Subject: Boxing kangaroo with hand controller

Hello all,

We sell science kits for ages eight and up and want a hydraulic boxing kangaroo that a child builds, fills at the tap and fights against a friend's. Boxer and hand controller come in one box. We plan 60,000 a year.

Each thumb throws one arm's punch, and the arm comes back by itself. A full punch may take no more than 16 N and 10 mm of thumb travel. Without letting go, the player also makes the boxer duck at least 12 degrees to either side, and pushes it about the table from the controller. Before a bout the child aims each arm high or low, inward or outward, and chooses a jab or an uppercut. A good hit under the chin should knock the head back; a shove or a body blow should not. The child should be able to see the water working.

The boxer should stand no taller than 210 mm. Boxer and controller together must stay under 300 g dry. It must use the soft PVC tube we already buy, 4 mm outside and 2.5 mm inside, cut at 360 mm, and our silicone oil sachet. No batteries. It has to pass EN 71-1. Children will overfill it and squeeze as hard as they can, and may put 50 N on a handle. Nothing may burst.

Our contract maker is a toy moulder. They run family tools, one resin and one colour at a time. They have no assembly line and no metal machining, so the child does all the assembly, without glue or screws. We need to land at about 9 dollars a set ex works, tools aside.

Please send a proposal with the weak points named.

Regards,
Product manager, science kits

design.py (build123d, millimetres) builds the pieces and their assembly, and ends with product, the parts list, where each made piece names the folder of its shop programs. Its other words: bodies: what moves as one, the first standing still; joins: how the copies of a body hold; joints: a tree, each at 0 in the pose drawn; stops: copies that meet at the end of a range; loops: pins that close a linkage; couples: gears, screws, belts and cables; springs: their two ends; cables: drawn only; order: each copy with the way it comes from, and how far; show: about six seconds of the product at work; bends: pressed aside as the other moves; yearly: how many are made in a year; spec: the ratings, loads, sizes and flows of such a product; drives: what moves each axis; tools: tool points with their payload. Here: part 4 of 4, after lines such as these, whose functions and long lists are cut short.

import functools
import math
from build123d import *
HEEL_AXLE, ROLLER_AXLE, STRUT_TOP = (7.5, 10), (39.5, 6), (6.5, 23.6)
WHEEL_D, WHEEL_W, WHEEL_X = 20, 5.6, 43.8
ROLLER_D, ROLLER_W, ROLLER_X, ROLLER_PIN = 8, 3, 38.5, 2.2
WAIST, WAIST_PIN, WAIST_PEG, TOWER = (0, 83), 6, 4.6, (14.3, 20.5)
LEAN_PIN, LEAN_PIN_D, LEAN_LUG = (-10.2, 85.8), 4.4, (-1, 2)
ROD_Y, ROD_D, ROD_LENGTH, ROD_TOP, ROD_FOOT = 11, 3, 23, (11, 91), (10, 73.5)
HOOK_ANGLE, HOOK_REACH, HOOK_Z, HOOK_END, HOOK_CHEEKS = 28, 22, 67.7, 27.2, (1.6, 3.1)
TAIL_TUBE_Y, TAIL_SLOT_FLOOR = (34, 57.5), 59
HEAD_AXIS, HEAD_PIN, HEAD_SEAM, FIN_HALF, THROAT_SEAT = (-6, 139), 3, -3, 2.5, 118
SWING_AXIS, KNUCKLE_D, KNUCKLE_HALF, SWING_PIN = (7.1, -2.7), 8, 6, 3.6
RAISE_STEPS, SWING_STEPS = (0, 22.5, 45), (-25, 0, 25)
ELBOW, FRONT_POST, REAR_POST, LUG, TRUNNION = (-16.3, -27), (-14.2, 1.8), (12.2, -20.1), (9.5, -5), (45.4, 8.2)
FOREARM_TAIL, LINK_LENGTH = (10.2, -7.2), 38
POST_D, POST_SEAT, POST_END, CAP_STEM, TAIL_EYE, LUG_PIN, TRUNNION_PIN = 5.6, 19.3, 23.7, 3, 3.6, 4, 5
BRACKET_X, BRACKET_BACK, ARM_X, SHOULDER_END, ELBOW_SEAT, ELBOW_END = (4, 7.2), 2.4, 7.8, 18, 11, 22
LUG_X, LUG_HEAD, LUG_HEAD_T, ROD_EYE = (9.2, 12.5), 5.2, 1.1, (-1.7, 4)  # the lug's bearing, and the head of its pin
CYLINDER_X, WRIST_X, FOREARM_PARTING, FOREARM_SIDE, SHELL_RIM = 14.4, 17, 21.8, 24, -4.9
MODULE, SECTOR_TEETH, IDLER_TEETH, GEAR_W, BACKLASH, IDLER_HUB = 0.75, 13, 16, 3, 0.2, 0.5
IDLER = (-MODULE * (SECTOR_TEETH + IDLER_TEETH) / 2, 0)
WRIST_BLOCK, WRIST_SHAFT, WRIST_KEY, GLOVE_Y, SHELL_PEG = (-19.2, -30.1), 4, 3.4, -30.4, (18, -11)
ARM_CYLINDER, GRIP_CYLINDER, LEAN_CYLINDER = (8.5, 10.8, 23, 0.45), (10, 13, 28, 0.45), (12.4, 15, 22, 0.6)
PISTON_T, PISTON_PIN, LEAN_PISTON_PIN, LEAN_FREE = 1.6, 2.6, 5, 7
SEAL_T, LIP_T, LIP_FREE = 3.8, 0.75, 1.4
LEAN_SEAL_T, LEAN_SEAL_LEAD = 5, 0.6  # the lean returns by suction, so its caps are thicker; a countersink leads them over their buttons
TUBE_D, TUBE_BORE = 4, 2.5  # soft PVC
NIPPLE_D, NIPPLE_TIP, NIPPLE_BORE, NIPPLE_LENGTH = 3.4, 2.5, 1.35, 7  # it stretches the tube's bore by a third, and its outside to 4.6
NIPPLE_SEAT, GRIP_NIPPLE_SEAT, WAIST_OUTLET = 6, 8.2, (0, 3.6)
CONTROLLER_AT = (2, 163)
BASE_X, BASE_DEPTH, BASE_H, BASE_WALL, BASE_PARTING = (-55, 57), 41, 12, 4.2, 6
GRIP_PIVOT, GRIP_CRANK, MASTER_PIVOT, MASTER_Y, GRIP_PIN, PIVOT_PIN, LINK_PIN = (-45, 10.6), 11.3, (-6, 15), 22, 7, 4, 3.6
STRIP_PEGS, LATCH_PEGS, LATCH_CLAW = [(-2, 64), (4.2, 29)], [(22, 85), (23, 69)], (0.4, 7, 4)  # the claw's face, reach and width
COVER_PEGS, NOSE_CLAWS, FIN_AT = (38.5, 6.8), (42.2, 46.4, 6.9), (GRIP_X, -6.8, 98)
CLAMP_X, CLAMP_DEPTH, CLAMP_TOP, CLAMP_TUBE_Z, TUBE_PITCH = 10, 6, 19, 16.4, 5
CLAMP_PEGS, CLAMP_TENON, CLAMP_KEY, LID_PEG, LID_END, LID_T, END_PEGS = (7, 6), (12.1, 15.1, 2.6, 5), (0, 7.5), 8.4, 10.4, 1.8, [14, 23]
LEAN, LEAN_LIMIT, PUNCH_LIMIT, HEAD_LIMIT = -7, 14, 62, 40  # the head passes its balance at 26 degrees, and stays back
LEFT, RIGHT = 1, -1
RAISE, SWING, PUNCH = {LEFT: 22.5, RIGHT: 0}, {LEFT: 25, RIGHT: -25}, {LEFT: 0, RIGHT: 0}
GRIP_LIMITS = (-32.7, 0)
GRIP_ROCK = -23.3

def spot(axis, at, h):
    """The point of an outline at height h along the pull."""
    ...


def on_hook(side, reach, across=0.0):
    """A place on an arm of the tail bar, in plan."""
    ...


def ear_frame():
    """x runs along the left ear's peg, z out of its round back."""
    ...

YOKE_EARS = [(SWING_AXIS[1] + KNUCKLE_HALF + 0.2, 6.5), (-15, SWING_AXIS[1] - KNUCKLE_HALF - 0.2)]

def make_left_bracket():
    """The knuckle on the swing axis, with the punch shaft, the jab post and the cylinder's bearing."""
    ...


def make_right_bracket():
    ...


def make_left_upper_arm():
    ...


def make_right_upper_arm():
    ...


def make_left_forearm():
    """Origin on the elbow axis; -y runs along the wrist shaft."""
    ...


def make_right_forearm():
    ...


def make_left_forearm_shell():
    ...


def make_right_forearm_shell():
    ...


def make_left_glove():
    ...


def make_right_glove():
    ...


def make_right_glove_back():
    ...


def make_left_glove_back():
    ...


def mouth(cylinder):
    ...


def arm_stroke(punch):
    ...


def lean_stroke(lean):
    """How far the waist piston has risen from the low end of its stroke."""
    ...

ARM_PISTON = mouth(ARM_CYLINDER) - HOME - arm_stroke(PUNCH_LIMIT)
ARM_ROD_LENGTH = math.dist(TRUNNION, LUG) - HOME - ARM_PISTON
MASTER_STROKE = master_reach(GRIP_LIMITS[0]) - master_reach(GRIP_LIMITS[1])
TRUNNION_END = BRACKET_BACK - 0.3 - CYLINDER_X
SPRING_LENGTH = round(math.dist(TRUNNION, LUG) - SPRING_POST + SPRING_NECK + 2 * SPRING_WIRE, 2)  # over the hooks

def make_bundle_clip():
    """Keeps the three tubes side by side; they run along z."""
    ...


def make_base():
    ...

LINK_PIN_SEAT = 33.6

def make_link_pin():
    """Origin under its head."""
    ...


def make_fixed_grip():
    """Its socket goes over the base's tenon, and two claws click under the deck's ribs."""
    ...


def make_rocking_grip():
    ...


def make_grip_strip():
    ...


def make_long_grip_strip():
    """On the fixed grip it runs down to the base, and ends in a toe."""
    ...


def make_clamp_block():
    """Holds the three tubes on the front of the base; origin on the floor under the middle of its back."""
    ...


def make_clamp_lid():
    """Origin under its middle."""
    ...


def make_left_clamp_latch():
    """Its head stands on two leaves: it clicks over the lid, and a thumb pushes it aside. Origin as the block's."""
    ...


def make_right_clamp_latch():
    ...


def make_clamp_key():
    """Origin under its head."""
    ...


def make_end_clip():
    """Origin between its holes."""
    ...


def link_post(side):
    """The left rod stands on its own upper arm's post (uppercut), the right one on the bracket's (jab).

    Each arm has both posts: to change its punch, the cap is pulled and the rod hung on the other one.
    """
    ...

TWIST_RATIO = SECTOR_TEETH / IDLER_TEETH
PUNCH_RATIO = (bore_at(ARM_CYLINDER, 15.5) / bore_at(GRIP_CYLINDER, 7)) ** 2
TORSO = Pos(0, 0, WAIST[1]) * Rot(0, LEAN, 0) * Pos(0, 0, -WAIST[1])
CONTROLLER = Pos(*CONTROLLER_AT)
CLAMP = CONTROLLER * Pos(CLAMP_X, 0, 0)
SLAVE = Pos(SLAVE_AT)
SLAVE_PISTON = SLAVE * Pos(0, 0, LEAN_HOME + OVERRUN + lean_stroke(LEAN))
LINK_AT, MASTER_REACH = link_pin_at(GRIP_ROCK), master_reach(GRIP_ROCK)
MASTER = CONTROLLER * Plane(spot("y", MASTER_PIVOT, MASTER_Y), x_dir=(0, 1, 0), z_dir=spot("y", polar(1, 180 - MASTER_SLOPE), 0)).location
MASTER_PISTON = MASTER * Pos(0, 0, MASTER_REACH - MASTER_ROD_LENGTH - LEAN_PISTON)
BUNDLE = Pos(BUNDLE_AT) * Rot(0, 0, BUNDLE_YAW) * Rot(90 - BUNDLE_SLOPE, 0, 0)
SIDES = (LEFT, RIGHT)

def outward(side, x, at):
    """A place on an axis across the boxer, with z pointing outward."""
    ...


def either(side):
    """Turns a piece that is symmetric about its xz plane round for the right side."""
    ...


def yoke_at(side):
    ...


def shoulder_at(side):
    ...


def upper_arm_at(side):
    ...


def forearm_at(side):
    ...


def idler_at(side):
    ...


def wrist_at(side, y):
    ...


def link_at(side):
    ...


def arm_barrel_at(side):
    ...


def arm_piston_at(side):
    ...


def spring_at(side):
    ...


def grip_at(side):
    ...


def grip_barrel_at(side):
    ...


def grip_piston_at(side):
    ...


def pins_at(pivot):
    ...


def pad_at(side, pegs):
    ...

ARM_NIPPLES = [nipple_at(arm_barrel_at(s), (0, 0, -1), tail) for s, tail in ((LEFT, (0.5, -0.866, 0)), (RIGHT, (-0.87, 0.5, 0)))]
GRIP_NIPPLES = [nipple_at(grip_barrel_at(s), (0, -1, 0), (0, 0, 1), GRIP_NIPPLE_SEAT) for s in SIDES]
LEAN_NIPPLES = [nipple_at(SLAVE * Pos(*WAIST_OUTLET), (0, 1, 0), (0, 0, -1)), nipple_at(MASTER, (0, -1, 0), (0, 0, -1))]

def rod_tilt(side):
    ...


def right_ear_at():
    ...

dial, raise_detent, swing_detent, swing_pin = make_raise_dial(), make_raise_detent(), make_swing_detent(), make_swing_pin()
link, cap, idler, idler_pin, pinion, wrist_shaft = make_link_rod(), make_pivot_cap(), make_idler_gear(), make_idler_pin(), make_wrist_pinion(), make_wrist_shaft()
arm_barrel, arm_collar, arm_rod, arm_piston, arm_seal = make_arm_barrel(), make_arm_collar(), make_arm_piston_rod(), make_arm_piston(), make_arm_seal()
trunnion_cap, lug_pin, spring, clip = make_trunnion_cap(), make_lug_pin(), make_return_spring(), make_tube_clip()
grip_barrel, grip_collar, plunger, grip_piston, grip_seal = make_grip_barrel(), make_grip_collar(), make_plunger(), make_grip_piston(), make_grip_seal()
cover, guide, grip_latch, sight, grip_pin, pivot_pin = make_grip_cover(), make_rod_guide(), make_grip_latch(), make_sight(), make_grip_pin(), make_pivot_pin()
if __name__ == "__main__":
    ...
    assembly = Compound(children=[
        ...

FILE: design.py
        *[yoke_at(s) * Pos(s * SWING_AXIS[0], 0, YOKE_EARS[0][1]) * swing_pin for s in SIDES],  # Swing pin
        shoulder_at(LEFT) * make_left_bracket(),  # Left bracket-1
        shoulder_at(RIGHT) * make_right_bracket(),  # Right bracket-1
        upper_arm_at(LEFT) * make_left_upper_arm(),  # Left upper arm-1
        upper_arm_at(RIGHT) * make_right_upper_arm(),  # Right upper arm-1
        *[link_at(s) * link for s in SIDES],  # Link rod
        *[shoulder_at(s) * outward(s, SHOULDER_END, (0, 0)) * cap for s in SIDES],  # Pivot cap
        *[upper_arm_at(s) * outward(s, ELBOW_END, ELBOW) * cap for s in SIDES],  # Pivot cap
        *[shoulder_at(s) * outward(s, POST_END, link_post(s)) * cap for s in SIDES],  # Pivot cap
        forearm_at(LEFT) * make_left_forearm(),  # Left forearm-1
        forearm_at(RIGHT) * make_right_forearm(),  # Right forearm-1
        forearm_at(LEFT) * make_left_forearm_shell(),  # Left forearm shell-1
        forearm_at(RIGHT) * make_right_forearm_shell(),  # Right forearm shell-1
        *[idler_at(s) * idler for s in SIDES],  # Idler gear
        *[forearm_at(s) * Pos(s * (ARM_X - 0.2), *IDLER) * Rot(0, -s * 90, 0) * idler_pin for s in SIDES],  # Idler pin
        *[wrist_at(s, IDLER[0]) * Rot(-90, 0, 0) * pinion for s in SIDES],  # Wrist pinion
        *[wrist_at(s, GLOVE_Y) * wrist_shaft for s in SIDES],  # Wrist shaft
        wrist_at(LEFT, GLOVE_Y) * make_left_glove(),  # Left glove-1
        wrist_at(RIGHT, GLOVE_Y) * make_right_glove(),  # Right glove-1
        wrist_at(LEFT, GLOVE_Y) * make_left_glove_back(),  # Left glove back-1
        wrist_at(RIGHT, GLOVE_Y) * make_right_glove_back(),  # Right glove back-1
        *[arm_barrel_at(s) * arm_barrel for s in SIDES],  # Arm barrel
        *[arm_barrel_at(s) * Pos(0, 0, mouth(ARM_CYLINDER)) * arm_collar for s in SIDES],  # Arm collar
        *[arm_barrel_at(s) * Pos(0, TRUNNION_END, 0) * Rot(90, 0, 0) * trunnion_cap for s in SIDES],  # Trunnion cap
        *[arm_piston_at(s) * arm_piston for s in SIDES],  # Arm piston
        *[arm_piston_at(s) * arm_seal for s in SIDES],  # Arm seal
        *[arm_piston_at(s) * Pos(0, 0, ARM_PISTON) * arm_rod for s in SIDES],  # Arm piston rod
        *[arm_piston_at(s) * Pos(0, ROD_EYE[0], ARM_PISTON + ARM_ROD_LENGTH) * Rot(-90, 0, 0) * lug_pin for s in SIDES],  # Lug pin
        *[spring_at(s) * spring for s in SIDES],  # Return spring
        CONTROLLER * make_base(),  # Base-1
        grip_at(LEFT) * make_fixed_grip(),  # Fixed grip-1
        grip_at(RIGHT) * make_rocking_grip(),  # Rocking grip-1
        *[at * grip_pin for at in pins_at(GRIP_PIVOT)],  # Grip pin
        *[at * pivot_pin for at in pins_at(MASTER_PIVOT)],  # Pivot pin
        CONTROLLER * Pos(spot("y", LINK_AT, LINK_PIN_SEAT)) * Rot(-90, 0, 0) * make_link_pin(),  # Link pin-1
        *[grip_barrel_at(s) * grip_barrel for s in SIDES],  # Grip barrel
        *[grip_barrel_at(s) * Pos(0, 0, mouth(GRIP_CYLINDER)) * grip_collar for s in SIDES],  # Grip collar
        *[grip_piston_at(s) * grip_piston for s in SIDES],  # Grip piston
        *[grip_piston_at(s) * grip_seal for s in SIDES],  # Grip seal
        *[grip_piston_at(s) * Pos(0, 0, PISTON_T) * plunger for s in SIDES],  # Plunger
        *[grip_barrel_at(s) * either(s) * cover for s in SIDES],  # Grip cover
        *[grip_barrel_at(s) * either(s) * guide for s in SIDES],  # Rod guide
        pad_at(LEFT, STRIP_PEGS) * make_long_grip_strip(),  # Long grip strip-1
        pad_at(RIGHT, STRIP_PEGS) * make_grip_strip(),  # Grip strip-1
        *[pad_at(s, LATCH_PEGS[::-s]) * grip_latch for s in SIDES],  # Grip latch
        *[grip_at(s) * Pos(s * FIN_AT[0], *FIN_AT[1:]) * sight for s in SIDES],  # Sight
        CLAMP * make_clamp_block(),  # Clamp block-1
        CLAMP * Pos(0, -CLAMP_DEPTH / 2, CLAMP_TOP) * make_clamp_lid(),  # Clamp lid-1
        CLAMP * make_left_clamp_latch(),  # Left clamp latch-1
        CLAMP * make_right_clamp_latch(),  # Right clamp latch-1
        CLAMP * Pos(spot("y", CLAMP_KEY, -CLAMP_DEPTH / 2 - 0.6)) * Rot(90, 0, 0) * make_clamp_key(),  # Clamp key-1
        CONTROLLER * Plane((BASE_X[0], sum(END_PEGS) / 2, BASE_PARTING), x_dir=(0, 1, 0), z_dir=(-1, 0, 0)).location * make_end_clip(),  # End clip-1
        *[at * clip for at in ARM_NIPPLES + GRIP_NIPPLES + LEAN_NIPPLES],  # Tube clip
        BUNDLE * make_bundle_clip(),  # Bundle clip-1
    ])


# ---------------------------------------------------------------- the product

ORANGE, WHITE, DARK, BLUE = "#f2501a plastic", "#e9e9ec plastic", "#2b2d32 plastic", "#0c9be8 clear plastic"
ACETAL, HANDS = "acetal (POM)", {LEFT: "Left", RIGHT: "Right"}


def handed(*names):
    return [f"{hand} {name}" for name in names for hand in HANDS.values()]


FRAMES = [
    ("ABS", ORANGE, ["Pelvis", "Back", "Mask", "Shoe", "Roller", "Tail latch", "Waist cap", "Pivot cap", "Arm collar", "Arm piston rod", "Plunger", "Grip latch", "Tube clip", *handed("thigh armour", "ear", "glove", "glove back", "clamp latch")]),
    (ACETAL, ORANGE, ["Raise dial", "Raise detent", "Lug pin", "Idler gear", "Wrist pinion"]),
    ("ABS", DARK, ["Tail", "Tail bar", "Chest", "Waist bar", "Neck fin", "Nose", "Grip strip", "Long grip strip", *handed("thigh", "shin", "calf", "fork", "yoke", "upper arm", "forearm")]),
    (ACETAL, DARK, ["Heel wheel", "Rod socket", "Swing detent", "Head catch", "Swing pin", "Link rod", "Idler pin", "Link pin", "Trunnion cap", "Grip collar", "Lean collar", "Waist piston rod", "Rocker piston rod", "Arm piston", "Grip piston", "Lean piston"]),
    ("ABS", WHITE, ["Belt", "Knee trim", "Sole", "Waist rod", "Skull", "Head pin", "Throat", "Wrist shaft", "Base", "Fixed grip", "Rocking grip", "Grip cover", "Rod guide", "Grip pin", "Pivot pin", "Clamp block", *handed("strut", "chest plate", "bracket", "forearm shell")]),
    ("PC", BLUE, ["Arm barrel", "Grip barrel", "Waist barrel", "Rocker barrel", "Sight", "Clamp lid", "Clamp key", "End clip", "Bundle clip"]),
    ("rubber NBR", "black rubber", ["Arm seal", "Grip seal", "Lean seal"]),
    ("stainless steel 304", "stainless steel", ["Return spring"]),
]
pieces = {name: {"folder": name.lower().replace(" ", "_"), "material": material, "finish": finish} for material, finish, names in FRAMES for name in names}
for leaf in ("Raise detent", "Swing detent", "Head catch"):
    pieces[leaf]["flexible"] = True


def point(frame, at=(0, 0, 0)):
    return [round(v, 3) for v in (frame * Pos(at)).position]


def direction(frame, along):
    return [round(v, 5) for v in (frame * Pos(along)).position - frame.position]


def joint(name, kind, on, moves, frame, axis, at=(0, 0, 0), **more):
    return {"name": name, "type": kind, "on": on, "moves": moves, "at": point(frame, at), "axis": direction(frame, axis), **more}


def loop(first, second, frame, axis, at=(0, 0, 0), **more):
    return {"between": [first, second], "at": point(frame, at), "axis": direction(frame, axis), **more}


def put(copies, along=None, frame=Pos(), travel=40):
    step = {"put": [copies] if isinstance(copies, str) else copies}
    return {**step, "from": direction(frame, along), "travel": travel} if along else step


def group(name, *steps):
    return {"group": name, "steps": list(steps)}


def pressed(host, *copies):
    return [[copy, host, "press"] for copy in copies]


def snapped(host, *copies):
    return [[copy, host, "snap"] for copy in copies]


def clipped(copy, nipple):
    return put(copy, (1, 0, 0), nipple, 14)


def cylinder_steps(name, frame, barrel_copy, collar_copy, rod, head, cap, clip_copy, nipple=None):
    """The collar goes on the rod before the piston, and all of it into the barrel. A master is then filled, and takes its tube and clip."""
    return [
        group(f"{name} piston", put(rod), *(put(copy, (0, 0, -1), frame) for copy in (collar_copy, head, cap))),
        group(name, put(barrel_copy), put(f"@{name} piston", (0, 0, 1), frame), *([clipped(clip_copy, nipple)] if nipple else [])),
    ]


def cylinder_stops(name, travel, barrel_copy, collar_copy, rod, head, cap, clip_copy):
    return [{"joint": name, "at": end, "between": meeting} for end, meeting in zip(travel, ([cap, barrel_copy], [head, collar_copy]))]


def cylinder_joins(barrel_copy, collar_copy, rod, head, cap, clip_copy):
    return [[collar_copy, barrel_copy, "snap"], [clip_copy, barrel_copy, "press"], [head, rod, "press"], [cap, head, "snap"]]


X, Y, Z, IN_FRONT, BELOW = (1, 0, 0), (0, 1, 0), (0, 0, 1), (0, -1, 0), (0, 0, -1)
WAIST_CYLINDER = ("Waist barrel-1", "Lean collar-1", "Waist piston rod-1", "Lean piston-1", "Lean seal-1", "Tube clip-5")
ROCKER_CYLINDER = ("Rocker barrel-1", "Lean collar-2", "Rocker piston rod-1", "Lean piston-2", "Lean seal-2", "Tube clip-6")
WAIST_TRAVEL = [-lean_stroke(LEAN), lean_stroke(LEAN_LIMIT) - lean_stroke(LEAN)]
LEAN_TRAVEL, ROCK_TRAVEL = [-LEAN_LIMIT - LEAN, LEAN_LIMIT - LEAN], [round(end - GRIP_ROCK, 1) for end in GRIP_LIMITS]
SHOULDERS_SET = {f"{hand.lower()} {axis}": 0 for hand in HANDS.values() for axis in ("raise", "swing")}
GRIP_BODY = {LEFT: "legs", RIGHT: "rocking grip"}
GRIP_COPY, STRIP_COPY = {LEFT: "Fixed grip-1", RIGHT: "Rocking grip-1"}, {LEFT: "Long grip strip-1", RIGHT: "Grip strip-1"}

bodies = {
    "legs": ["Pelvis-1"],
    "torso": ["Back-1", "Chest-1", "Left chest plate-1", "Right chest plate-1", "Waist bar-1", "Waist cap-1", "Neck fin-1", "Head catch-1", "Raise detent-1", "Raise detent-2"],
    "head": ["Skull-1", "Head pin-1", "Throat-1", "Mask-1", "Nose-1", "Left ear-1", "Right ear-1"],
    "waist piston": list(WAIST_CYLINDER[2:5]),
    "rocking grip": ["Rocking grip-1", "Link pin-1"],
    "rocker barrel": [ROCKER_CYLINDER[k] for k in (0, 1, 5)],
    "rocker piston": list(ROCKER_CYLINDER[2:5]),
}
# What is opened for a refill clicks shut. The mask stays on, so it is pressed on ribbed pegs like the other trim
joins = [
    *pressed("Pelvis-1", "Belt-1", "Tail-1", "Waist barrel-1"),
    *pressed("Tail-1", "Tail bar-1"),
    *snapped("Tail bar-1", "Tail latch-1", "Tail latch-2"),
    *pressed("Back-1", "Chest-1", "Waist bar-1", "Waist cap-1", "Neck fin-1", "Raise detent-1", "Raise detent-2"),
    *pressed("Neck fin-1", "Head catch-1"),
    *pressed("Chest-1", "Left chest plate-1", "Right chest plate-1"),
    *pressed("Skull-1", "Head pin-1", "Throat-1", "Mask-1"),
    *pressed("Mask-1", "Nose-1", "Left ear-1", "Right ear-1"),
    *pressed("Base-1", "Clamp block-1", "End clip-1", "Grip pin-1", "Grip pin-2", "Pivot pin-1", "Pivot pin-2"),
    *snapped("Base-1", "Fixed grip-1"),
    *pressed("Clamp block-1", "Left clamp latch-1", "Right clamp latch-1", "Clamp key-1"),
    *snapped("Clamp lid-1", "Left clamp latch-1", "Right clamp latch-1"),
    *pressed("Rocking grip-1", "Link pin-1"),
    *cylinder_joins(*WAIST_CYLINDER),
    *cylinder_joins(*ROCKER_CYLINDER),
]
joints = [
    joint("lean", "hinge", "legs", "torso", Pos(), Y, spot("y", WAIST, TOWER[0]), range=LEAN_TRAVEL, holds_by=["Lean seal-1", "Waist barrel-1"]),
    # The catch keeps the head up in a shove or a body blow. An uppercut under the snout clicks it over, it falls on its stop, and a hand sets it up again.
    joint("head", "hinge", "torso", "head", TORSO, (-1, 0, 0), spot("x", HEAD_AXIS, 0), range=[0, HEAD_LIMIT], holds_by=["Head catch-1", "Skull-1"]),
    joint("waist piston", "slide", "legs", "waist piston", SLAVE_PISTON, Z, range=WAIST_TRAVEL),
    joint("grip rock", "hinge", "legs", "rocking grip", CONTROLLER, Y, spot("y", GRIP_PIVOT, MASTER_Y), range=ROCK_TRAVEL, after=SHOULDERS_SET),
    joint("rocker barrel", "hinge", "legs", "rocker barrel", MASTER, X),
    joint("rocker piston", "slide", "rocker barrel", "rocker piston", MASTER_PISTON, Z),
]
loops = [
    loop("waist piston", "torso", TORSO, Y, spot("y", LEAN_PIN, 0), type="slot", along=X),
    loop("rocker piston", "rocking grip", CONTROLLER, Y, spot("y", LINK_AT, MASTER_Y)),
]
couples = [{"follows": "rocker piston", "drive": "waist piston", "ratio": -MASTER_STROKE / lean_stroke(LEAN_LIMIT), "cable": True}]
stops = [{"joint": "head", "at": 0, "between": ["Throat-1", "Chest-1"]}, {"joint": "head", "at": HEAD_LIMIT, "between": ["Skull-1", "Neck fin-1"]}]
stops += [{"joint": name, "at": end, "between": ["Back-1", "Pelvis-1"]} for name, ends in (("lean", LEAN_TRAVEL), ("waist piston", WAIST_TRAVEL)) for end in ends]
stops += [{"joint": "grip rock", "at": end, "between": ["Rocking grip-1", "Base-1"]} for end in ROCK_TRAVEL]
# Rated by a thumb's 16 N on the plunger, and by the 0.08 MPa of suction that brings the waist piston back; the peaks are at the highest pressures.
# At the axes that is about 0.1 N m: the punch turns 62 degrees on a 10.7 mm arm, the lean 28 degrees on a 10.2 mm arm.
# At a friction of 0.3 the lips of a punch circuit drag 1.9 N against the spring's 3.1 N at home, and those of the waist piston 1.4 N.
drives = [{"joint": "waist piston", "by": ["Waist barrel-1", "Lean piston-1"], "rated": 9, "peak": 68, "speed": 16}]
bends = [["Head catch-1", "Skull-1"]]
tools, springs, limbs_first, on_torso, on_pelvis = [], [], [], [], []

for side, hand in HANDS.items():
    n, a, out, inward = (1 if side == LEFT else 2), hand.lower(), (side, 0, 0), (-side, 0, 0)
    thigh, shin, calf, strut, fork, armour = (f"{hand} {name}-1" for name in ("thigh", "shin", "calf", "strut", "fork", "thigh armour"))
    yoke, bracket, upper, forearm, shell, glove, glove_back = (f"{hand} {name}-1" for name in ("yoke", "bracket", "upper arm", "forearm", "forearm shell", "glove", "glove back"))
    shoulder_cap, elbow_cap, post_cap = (f"Pivot cap-{n + k}" for k in (0, 2, 4))
    arm_cylinder = (f"Arm barrel-{n}", f"Arm collar-{n}", f"Arm piston rod-{n}", f"Arm piston-{n}", f"Arm seal-{n}", f"Tube clip-{n}")
    grip_cylinder = (f"Grip barrel-{n}", f"Grip collar-{n}", f"Plunger-{n}", f"Grip piston-{n}", f"Grip seal-{n}", f"Tube clip-{n + 2}")
    guide, grip_latch, cover, sight = (f"{name}-{n}" for name in ("Rod guide", "Grip latch", "Grip cover", "Sight"))
    grip_fittings = [guide, grip_latch, STRIP_COPY[side], cover, sight]
    post_body, post_copy = (f"{a} upper arm", upper) if side == LEFT else (f"{a} bracket", bracket)
    shoulder, wrist, tilt = shoulder_at(side), wrist_at(side, GLOVE_Y), Pos(side * ROD_FOOT[0], ROD_Y, ROD_FOOT[1]) * rod_tilt(side)[1]

    bodies |= {
        f"{a} heel wheel": [f"Heel wheel-{n}"],
        f"{a} roller": [f"Roller-{n}"],
        f"{a} rod socket": [f"Rod socket-{n}"],
        f"{a} waist rod": [f"Waist rod-{n}"],
        f"{a} yoke": [yoke, f"Raise dial-{n}", f"Swing detent-{n}", f"Swing pin-{n}"],
        f"{a} bracket": [bracket, shoulder_cap],
        f"{a} upper arm": [upper, elbow_cap],
        f"{a} forearm": [forearm, shell, f"Idler pin-{n}"],
        f"{a} link": [f"Link rod-{n}"],
        f"{a} idler": [f"Idler gear-{n}"],
        f"{a} glove": [glove, glove_back, f"Wrist shaft-{n}", f"Wrist pinion-{n}"],
        f"{a} barrel": [*(arm_cylinder[k] for k in (0, 1, 5)), f"Trunnion cap-{n}", f"Return spring-{n}"],
        f"{a} piston": [*arm_cylinder[2:5], f"Lug pin-{n}"],
        f"{a} plunger": list(grip_cylinder[2:5]),
    }
    bodies[post_body].append(post_cap)
    bodies[GRIP_BODY[side]] += [*(grip_cylinder[k] for k in (0, 1, 5)), *grip_fittings]

    joins += [
        *pressed(thigh, "Belt-1", "Pelvis-1", shin, calf, armour, f"Knee trim-{n}"),
        *pressed(shin, calf, strut, f"Shoe-{n}", f"Sole-{n}"),
        *pressed(strut, fork),
        *pressed(yoke, f"Raise dial-{n}", f"Swing detent-{n}", f"Swing pin-{n}"),
        *pressed(bracket, shoulder_cap),
        *pressed(upper, elbow_cap),
        *pressed(post_copy, post_cap),
        *pressed(forearm, shell, f"Idler pin-{n}"),
        *pressed(f"Wrist shaft-{n}", f"Wrist pinion-{n}"),
        *pressed(glove, glove_back),
        *pressed(arm_cylinder[0], f"Trunnion cap-{n}"),
        *pressed(arm_cylinder[2], f"Lug pin-{n}"),
        *snapped(GRIP_COPY[side], *grip_fittings[:2]),
        *pressed(GRIP_COPY[side], *grip_fittings[2:]),
        *cylinder_joins(*arm_cylinder),
        *cylinder_joins(*grip_cylinder),
    ]

    # The shoulders have the kit's nine settings each. With both swung in, the gloves' paths cross, so the arms punch in turn; swung in and fully raised, a jabbing glove rests on the snout.
    raised, swung = ([steps[0] - now, steps[-1] - now] for steps, now in ((RAISE_STEPS, RAISE[side]), (SWING_STEPS, SWING[side])))
    stroke = [arm_stroke(end) - arm_stroke(PUNCH[side]) for end in (0, PUNCH_LIMIT)]
    joints += [
        joint(f"{a} raise", "hinge", "torso", f"{a} yoke", yoke_at(side), (0, -side, 0), range=raised, holds_by=[f"Raise detent-{n}", f"Raise dial-{n}"]),
        joint(f"{a} swing", "hinge", f"{a} yoke", f"{a} bracket", shoulder, (0, 0, -side), range=swung, holds_by=[f"Swing detent-{n}", bracket]),
        joint(f"{a} punch", "hinge", f"{a} bracket", f"{a} upper arm", shoulder, (-1, 0, 0), (side * CYLINDER_X, 0, 0), range=[-PUNCH[side], PUNCH_LIMIT - PUNCH[side]], after={"lean": 0, **SHOULDERS_SET}, holds_by="load"),
        joint(f"{a} elbow", "hinge", f"{a} upper arm", f"{a} forearm", forearm_at(side), (-1, 0, 0), (side * WRIST_X, 0, 0)),
        joint(f"{a} link", "hinge", post_body, f"{a} link", link_at(side), Z),
        joint(f"{a} idler", "hinge", f"{a} forearm", f"{a} idler", forearm_at(side), (-1, 0, 0), spot("x", IDLER, side * (ARM_X + GEAR_W))),
        joint(f"{a} wrist", "hinge", f"{a} forearm", f"{a} glove", wrist, (0, side, 0)),
        joint(f"{a} barrel", "hinge", f"{a} bracket", f"{a} barrel", arm_barrel_at(side), Y),
        joint(f"{a} piston", "slide", f"{a} barrel", f"{a} piston", arm_piston_at(side), Z, range=stroke),
        joint(f"{a} plunger", "slide", GRIP_BODY[side], f"{a} plunger", grip_piston_at(side), BELOW),
        joint(f"{a} rod socket", "hinge", "legs", f"{a} rod socket", tilt, Y),
        joint(f"{a} waist rod", "slide", f"{a} rod socket", f"{a} waist rod", tilt, Z),
        joint(f"{a} heel wheel", "hinge", "legs", f"{a} heel wheel", Pos(), X, spot("x", HEEL_AXLE, side * WHEEL_X)),
        joint(f"{a} roller", "hinge", "legs", f"{a} roller", Pos(), X, spot("x", ROLLER_AXLE, side * ROLLER_X)),
    ]
    loops += [
        loop(f"{a} link", f"{a} forearm", link_at(side), Z, (LINK_LENGTH, 0, 0)),
        loop(f"{a} piston", f"{a} upper arm", upper_arm_at(side), X, spot("x", LUG, side * CYLINDER_X)),
        loop(f"{a} waist rod", "torso", TORSO, Y, (side * ROD_TOP[0], ROD_Y, ROD_TOP[1])),
    ]
    couples += [
        {"follows": f"{a} idler", "drive": f"{a} elbow", "ratio": TWIST_RATIO, "between": [f"Idler gear-{n}", upper]},
        {"follows": f"{a} wrist", "drive": f"{a} idler", "ratio": 1, "between": [f"Wrist pinion-{n}", f"Idler gear-{n}"]},
        {"follows": f"{a} plunger", "drive": f"{a} piston", "ratio": PUNCH_RATIO, "cable": True},
    ]
    stops += [{"joint": f"{a} raise", "at": end, "between": [yoke, "Chest-1"]} for end in raised]
    stops += [{"joint": f"{a} swing", "at": end, "between": [bracket, yoke]} for end in swung]
    stops.append({"joint": f"{a} punch", "at": -PUNCH[side], "between": [upper, bracket]})
    stops += cylinder_stops(f"{a} piston", stroke, *arm_cylinder)
    bends += [[f"Raise detent-{n}", f"Raise dial-{n}"], [f"Swing detent-{n}", bracket]]
    springs.append({"copy": f"Return spring-{n}", "from": [f"{a} barrel", point(spring_at(side))], "to": [f"{a} piston", point(spring_at(side), (0, 0, SPRING_LENGTH))]})
    drives.append({"joint": f"{a} piston", "by": [arm_cylinder[0], arm_cylinder[3]], "rated": 11, "peak": 21, "speed": 55})
    tools.append({"on": glove, "at": point(wrist, (0, -24, 0)), "payload_kg": 0})

    limbs_first += [
        group(f"{a} hand", put(forearm), put(f"Wrist pinion-{n}", inward, forearm_at(side)), put(f"Wrist shaft-{n}", IN_FRONT, wrist), put(shell, BELOW, forearm_at(side)),
              put(f"Idler gear-{n}", inward, shoulder), put(f"Idler pin-{n}", inward, shoulder), put(glove, out, wrist), put(glove_back, inward, wrist)),
        *cylinder_steps(f"{a} cylinder", arm_barrel_at(side), *arm_cylinder),
        group(f"{a} drive", put(upper), put(f"@{a} cylinder", out, shoulder), put(f"Lug pin-{n}", inward, shoulder)),
        group(f"{a} arm", put(bracket), *(put(copy, out, shoulder) for copy in (f"@{a} drive", f"@{a} hand", f"Link rod-{n}", [shoulder_cap, elbow_cap, post_cap], f"Return spring-{n}")),
              put(f"Trunnion cap-{n}", inward, shoulder)),
        group(f"{a} shoulder", put(yoke), put(f"Swing detent-{n}", out, yoke_at(side))),
        group(f"{a} heel", put(strut), *(put(copy, out) for copy in (f"Roller-{n}", fork, f"Heel wheel-{n}"))),
        group(f"{a} leg", put(thigh), put(f"Knee trim-{n}", Z), put(armour, Z), put(calf, inward), put(shin, out), put(f"@{a} heel", inward), put(f"Shoe-{n}", BELOW), put(f"Sole-{n}", BELOW)),
        group(f"{a} post", put(f"Rod socket-{n}"), put(f"Waist rod-{n}", Z, tilt)),
        *cylinder_steps(f"{a} master", grip_barrel_at(side), *grip_cylinder, GRIP_NIPPLES[n - 1]),
        group(f"{a} grip", put(GRIP_COPY[side]), *(put(copy, inward, grip_at(side)) for copy in (f"@{a} master", *grip_fittings[:3])), put(grip_fittings[3], out, grip_at(side)), put(grip_fittings[4], Z, grip_at(side))),
    ]
    on_torso += [put(f"@{a} shoulder", IN_FRONT), put(f"Raise dial-{n}", Y), put(f"Raise detent-{n}", Y)]
    on_pelvis += [put(f"@{a} leg", out, travel=60), put(f"@{a} arm", out, yoke_at(side), 60), put(f"Swing pin-{n}", Z, yoke_at(side), 50)]

# A master is filled under water, and its tube is filled from it. Once boxer and controller stand, the tubes are laid in the bundle clip and led through the tail.
# Each is pushed on its slave, which is full to the nipple's tip, and clipped; last the latches and the lid are shut. The tubes have no steps here
order = [
    *limbs_first,
    *cylinder_steps("waist cylinder", SLAVE, *WAIST_CYLINDER),
    *cylinder_steps("rocker cylinder", MASTER, *ROCKER_CYLINDER, LEAN_NIPPLES[1]),
    group("neck", put("Neck fin-1"), put("Head catch-1", X, TORSO, 12)),
    group("torso", put("Back-1"), *on_torso, put("Chest-1", IN_FRONT), put(["Left chest plate-1", "Right chest plate-1"], IN_FRONT), put("@neck", Y, travel=60)),
    group("face", put("Mask-1"), put("Nose-1", IN_FRONT), put("Left ear-1", X, TORSO * ear_frame()), put("Right ear-1", (-1, 0, 0), TORSO * right_ear_at())),
    group("rocker", put("@right grip"), put("@rocker cylinder", X, grip_at(RIGHT), 60), put("Link pin-1", Y)),
    group("controller", put("Base-1"), put("@rocker", Z, travel=60), put(["Grip pin-1", "Pivot pin-1"], IN_FRONT), put(["Grip pin-2", "Pivot pin-2"], Y), put("@left grip", Z), put("End clip-1", (-1, 0, 0)),
          put("Clamp block-1", IN_FRONT), put(["Left clamp latch-1", "Right clamp latch-1", "Clamp key-1"], IN_FRONT)),
    put("Pelvis-1"),
    put(["@left post", "@right post"], IN_FRONT),
    put("@torso", IN_FRONT, travel=70),
    put("Waist bar-1", Y),
    put("@waist cylinder", IN_FRONT, travel=50),
    put("Waist cap-1", IN_FRONT),
    put("Belt-1", IN_FRONT, travel=50),
    put("Tail-1", Y),
    put("Tail bar-1", Z),
    *on_pelvis,
    put("Skull-1", IN_FRONT, travel=50),
    put("Head pin-1", X, TORSO, 20),
    put("Throat-1", IN_FRONT),
    put("@face", IN_FRONT, travel=70),
    put("@controller", Y),
    put("Bundle clip-1", Z),
    *(clipped(f"Tube clip-{n}", nipple) for n, nipple in ((1, ARM_NIPPLES[0]), (2, ARM_NIPPLES[1]), (5, LEAN_NIPPLES[0]))),
    put(["Tail latch-1", "Tail latch-2"], Z, travel=16),
    put("Clamp lid-1", Z, travel=16),
]


def through(body, frame, at=(0, 0, 0), along=Z):
    return [body, point(frame, at), direction(frame, Vector(along).normalized())]


def free(at, along):
    return through("legs", Pos(), at, along)


def to_controller(k):
    """A tube's way through the bundle clip and the clamp; k counts from the middle tube toward the left."""
    x = CONTROLLER_AT[0] + CLAMP_X + k * TUBE_PITCH
    return [
        *(through("legs", BUNDLE, (k * TUBE_PITCH, 0, z), BELOW) for z in (4, -4)),
        free((x - 0.6, 135, 19.4), (0.05, 1, -0.27)),
        *(free((x, CONTROLLER_AT[1] + y, CLAMP_TUBE_Z), Y) for y in (-CLAMP_DEPTH - 1, 4)),
    ]


def through_hook(side):
    across = Vector(on_hook(side, 0, 1)) - Vector(on_hook(side, 0))
    return [free(spot("z", on_hook(side, HOOK_REACH, t), HOOK_Z), across) for t in (-2.6, 2.6)]


def tube(*route):
    return {"d": TUBE_D, "finish": BLUE, "through": list(route)}


# Supply: the player's hands, through three closed circuits of tap water; there are no electrics.
# Left plunger, bore 10, 7.5 of stroke -> left tube -> left arm cylinder, bore 8.5, 10.9 of stroke; the arm's spring returns both.
# Right plunger, bore 10 -> right tube -> right arm cylinder, bore 8.5; likewise.
# Rocking grip, bore 12.4 -> middle tube -> waist cylinder, bore 12.4; it pushes and sucks.
cables = [
    tube(through("left barrel", ARM_NIPPLES[0]), through("left barrel", ARM_NIPPLES[0], (0, 0, NIPPLE_LENGTH)), through("torso", Pos(), (41, 62, 147), (-0.7, 0.55, -0.45)), free((29, 63, 112), (0, -0.4, -1)), free((29, 46, 79), (-0.15, 0.1, -1)), *through_hook(LEFT),
         free((10, 84, 51), (0, 0.75, -0.65)), *to_controller(1), free((13, 194, 29), (0, 0.3, 0.95)), free((26, 191, 46), (0.85, -0.4, 0.35)), through("legs", GRIP_NIPPLES[0], (0, 0, NIPPLE_LENGTH), BELOW), through("legs", GRIP_NIPPLES[0], along=BELOW)),
    tube(through("right barrel", ARM_NIPPLES[1]), through("right barrel", ARM_NIPPLES[1], (0, 0, NIPPLE_LENGTH)), through("torso", Pos(), (-21, 70, 127.5), (-0.5, 0.85, -0.1)), free((-38, 84, 105), (-0.2, -0.1, -1)), free((-44, 52, 81), (0.5, -0.6, -0.6)), *through_hook(RIGHT),
         free((-8, 81, 53), (0.35, 0.75, -0.55)), *to_controller(-1), free((2, 181, 29), (-0.4, 0.1, 0.9)), free((-14, 177, 51), (-0.8, 0, 0.6)), free((-42, 176, 55), (-1, 0, -0.05)),
         through("rocking grip", GRIP_NIPPLES[1], (0, 0, NIPPLE_LENGTH), BELOW), through("rocking grip", GRIP_NIPPLES[1], along=BELOW)),
    tube(through("legs", LEAN_NIPPLES[0]), through("legs", LEAN_NIPPLES[0], (0, 0, NIPPLE_LENGTH)), free((0, 30, 50.4), (0, 0.75, 0.65)), *(free((0, TAIL_TUBE_Y[0], z), Z) for z in (62, 94)), free((0, 45.8, 106), Y),
         *(free((0, TAIL_TUBE_Y[1], z), BELOW) for z in (94, 68)), free((2, 80, 49), (0.15, 0.95, -0.35)), *to_controller(0), free((13, 203, 20), (0.05, 0.75, 0.65)), free((10, 205, 45), (-0.25, -0.75, 0.65)), free((5, 191, 45), (-0.3, -0.75, -0.55)),
         through("rocker barrel", LEAN_NIPPLES[1], (0, 0, NIPPLE_LENGTH), BELOW), through("rocker barrel", LEAN_NIPPLES[1], along=BELOW)),
]


def waterway_of(body, piston_at, held_by, barrel_at, nipple, outlet=(0, 0), face=SEAL_T):
    """From a piston's face through the barrel's outlet into its nipple."""
    return [through(body, piston_at, (*outlet, -face), BELOW), through(held_by, barrel_at, (*outlet, 1.6), BELOW), through(held_by, barrel_at, Vector(outlet) + Vector(nipple) * 1.6, nipple)]


ENDS = [
    *((waterway_of(f"{a} piston", arm_piston_at(side), f"{a} barrel", arm_barrel_at(side), BELOW), waterway_of(f"{a} plunger", grip_piston_at(side), GRIP_BODY[side], grip_barrel_at(side), IN_FRONT)) for side, a in ((LEFT, "left"), (RIGHT, "right"))),
    (waterway_of("waist piston", SLAVE_PISTON, "legs", SLAVE, Y, WAIST_OUTLET, LEAN_SEAL_T), waterway_of("rocker piston", MASTER_PISTON, "rocker barrel", MASTER, IN_FRONT, face=LEAN_SEAL_T)),
]
columns = [{"d": 0.5, "finish": "clear", "through": [*slave, *hose["through"], *([body, at, [-v for v in way]] for body, at, way in reversed(master))]} for hose, (slave, master) in zip(cables, ENDS)]
# No circuit has a relief: at these pressures, in bar, the soft tube has swollen so far that the thumb pad or the rocking grip meets its stop.
PRESSURE = {"Arm": 4, "Grip": 4, "Waist": 6, "Rocker": 6}
flows = [{"of": "water", "bar": PRESSURE[name], "in": point(nipple, (0, 0, NIPPLE_LENGTH - 1)), "out": slave[1][1], "bore": 1.1} for name, nipple, (slave, _) in zip(("Arm", "Arm", "Waist"), [*ARM_NIPPLES, LEAN_NIPPLES[0]], ENDS)]

def move(seconds, lean, left, right, head=0):
    arms = {f"{a} {axis}": value for a, arm in (("left", left), ("right", right)) for axis, value in zip(("raise", "swing", "punch"), arm)}
    return {"move": {"lean": lean, "head": head, **arms}, "seconds": seconds}


product = {
    "name": "Hydraulic boxing kangaroo toy robot",
    "yearly": 60000,
    "pieces": pieces,
    "bodies": bodies,
    "joins": joins,
    "joints": joints,
    "loops": loops,
    "couples": couples,
    "stops": stops,
    "bends": bends,
    "springs": springs,
    "drives": drives,
    "tools": tools,
    "cables": cables + columns,
    "order": order,
    "show": [
        move(0.5, 0, (0, 0, 0), (0, 0, 60)),
        move(0.8, 20, (0, 0, 0), (0, 0, 0)),
        move(0.5, 20, (0, 0, 60), (0, 0, 0)),
        move(0.8, -6, (0, 0, 0), (0, 0, 0)),
        move(0.9, 7, (-22.5, -25, 0), (22.5, 25, 0)),
        move(0.4, 7, (-22.5, -25, 0), (22.5, 25, 60)),
        move(0.5, 7, (-22.5, -25, 60), (22.5, 25, 0)),
        move(0.6, 7, (-22.5, -25, 0), (22.5, 25, 0), head=HEAD_LIMIT),
        move(1, 0, (0, 0, 0), (0, 0, 0)),
    ],
    "spec": {"size": [None, None, 184], "grams": 240, "flows": flows, "loads": [{"in": f"{name} barrel-{n}", "bar": PRESSURE[name]} for name, count in (("Arm", 2), ("Grip", 2), ("Waist", 1), ("Rocker", 1)) for n in range(1, count + 1)]},
}
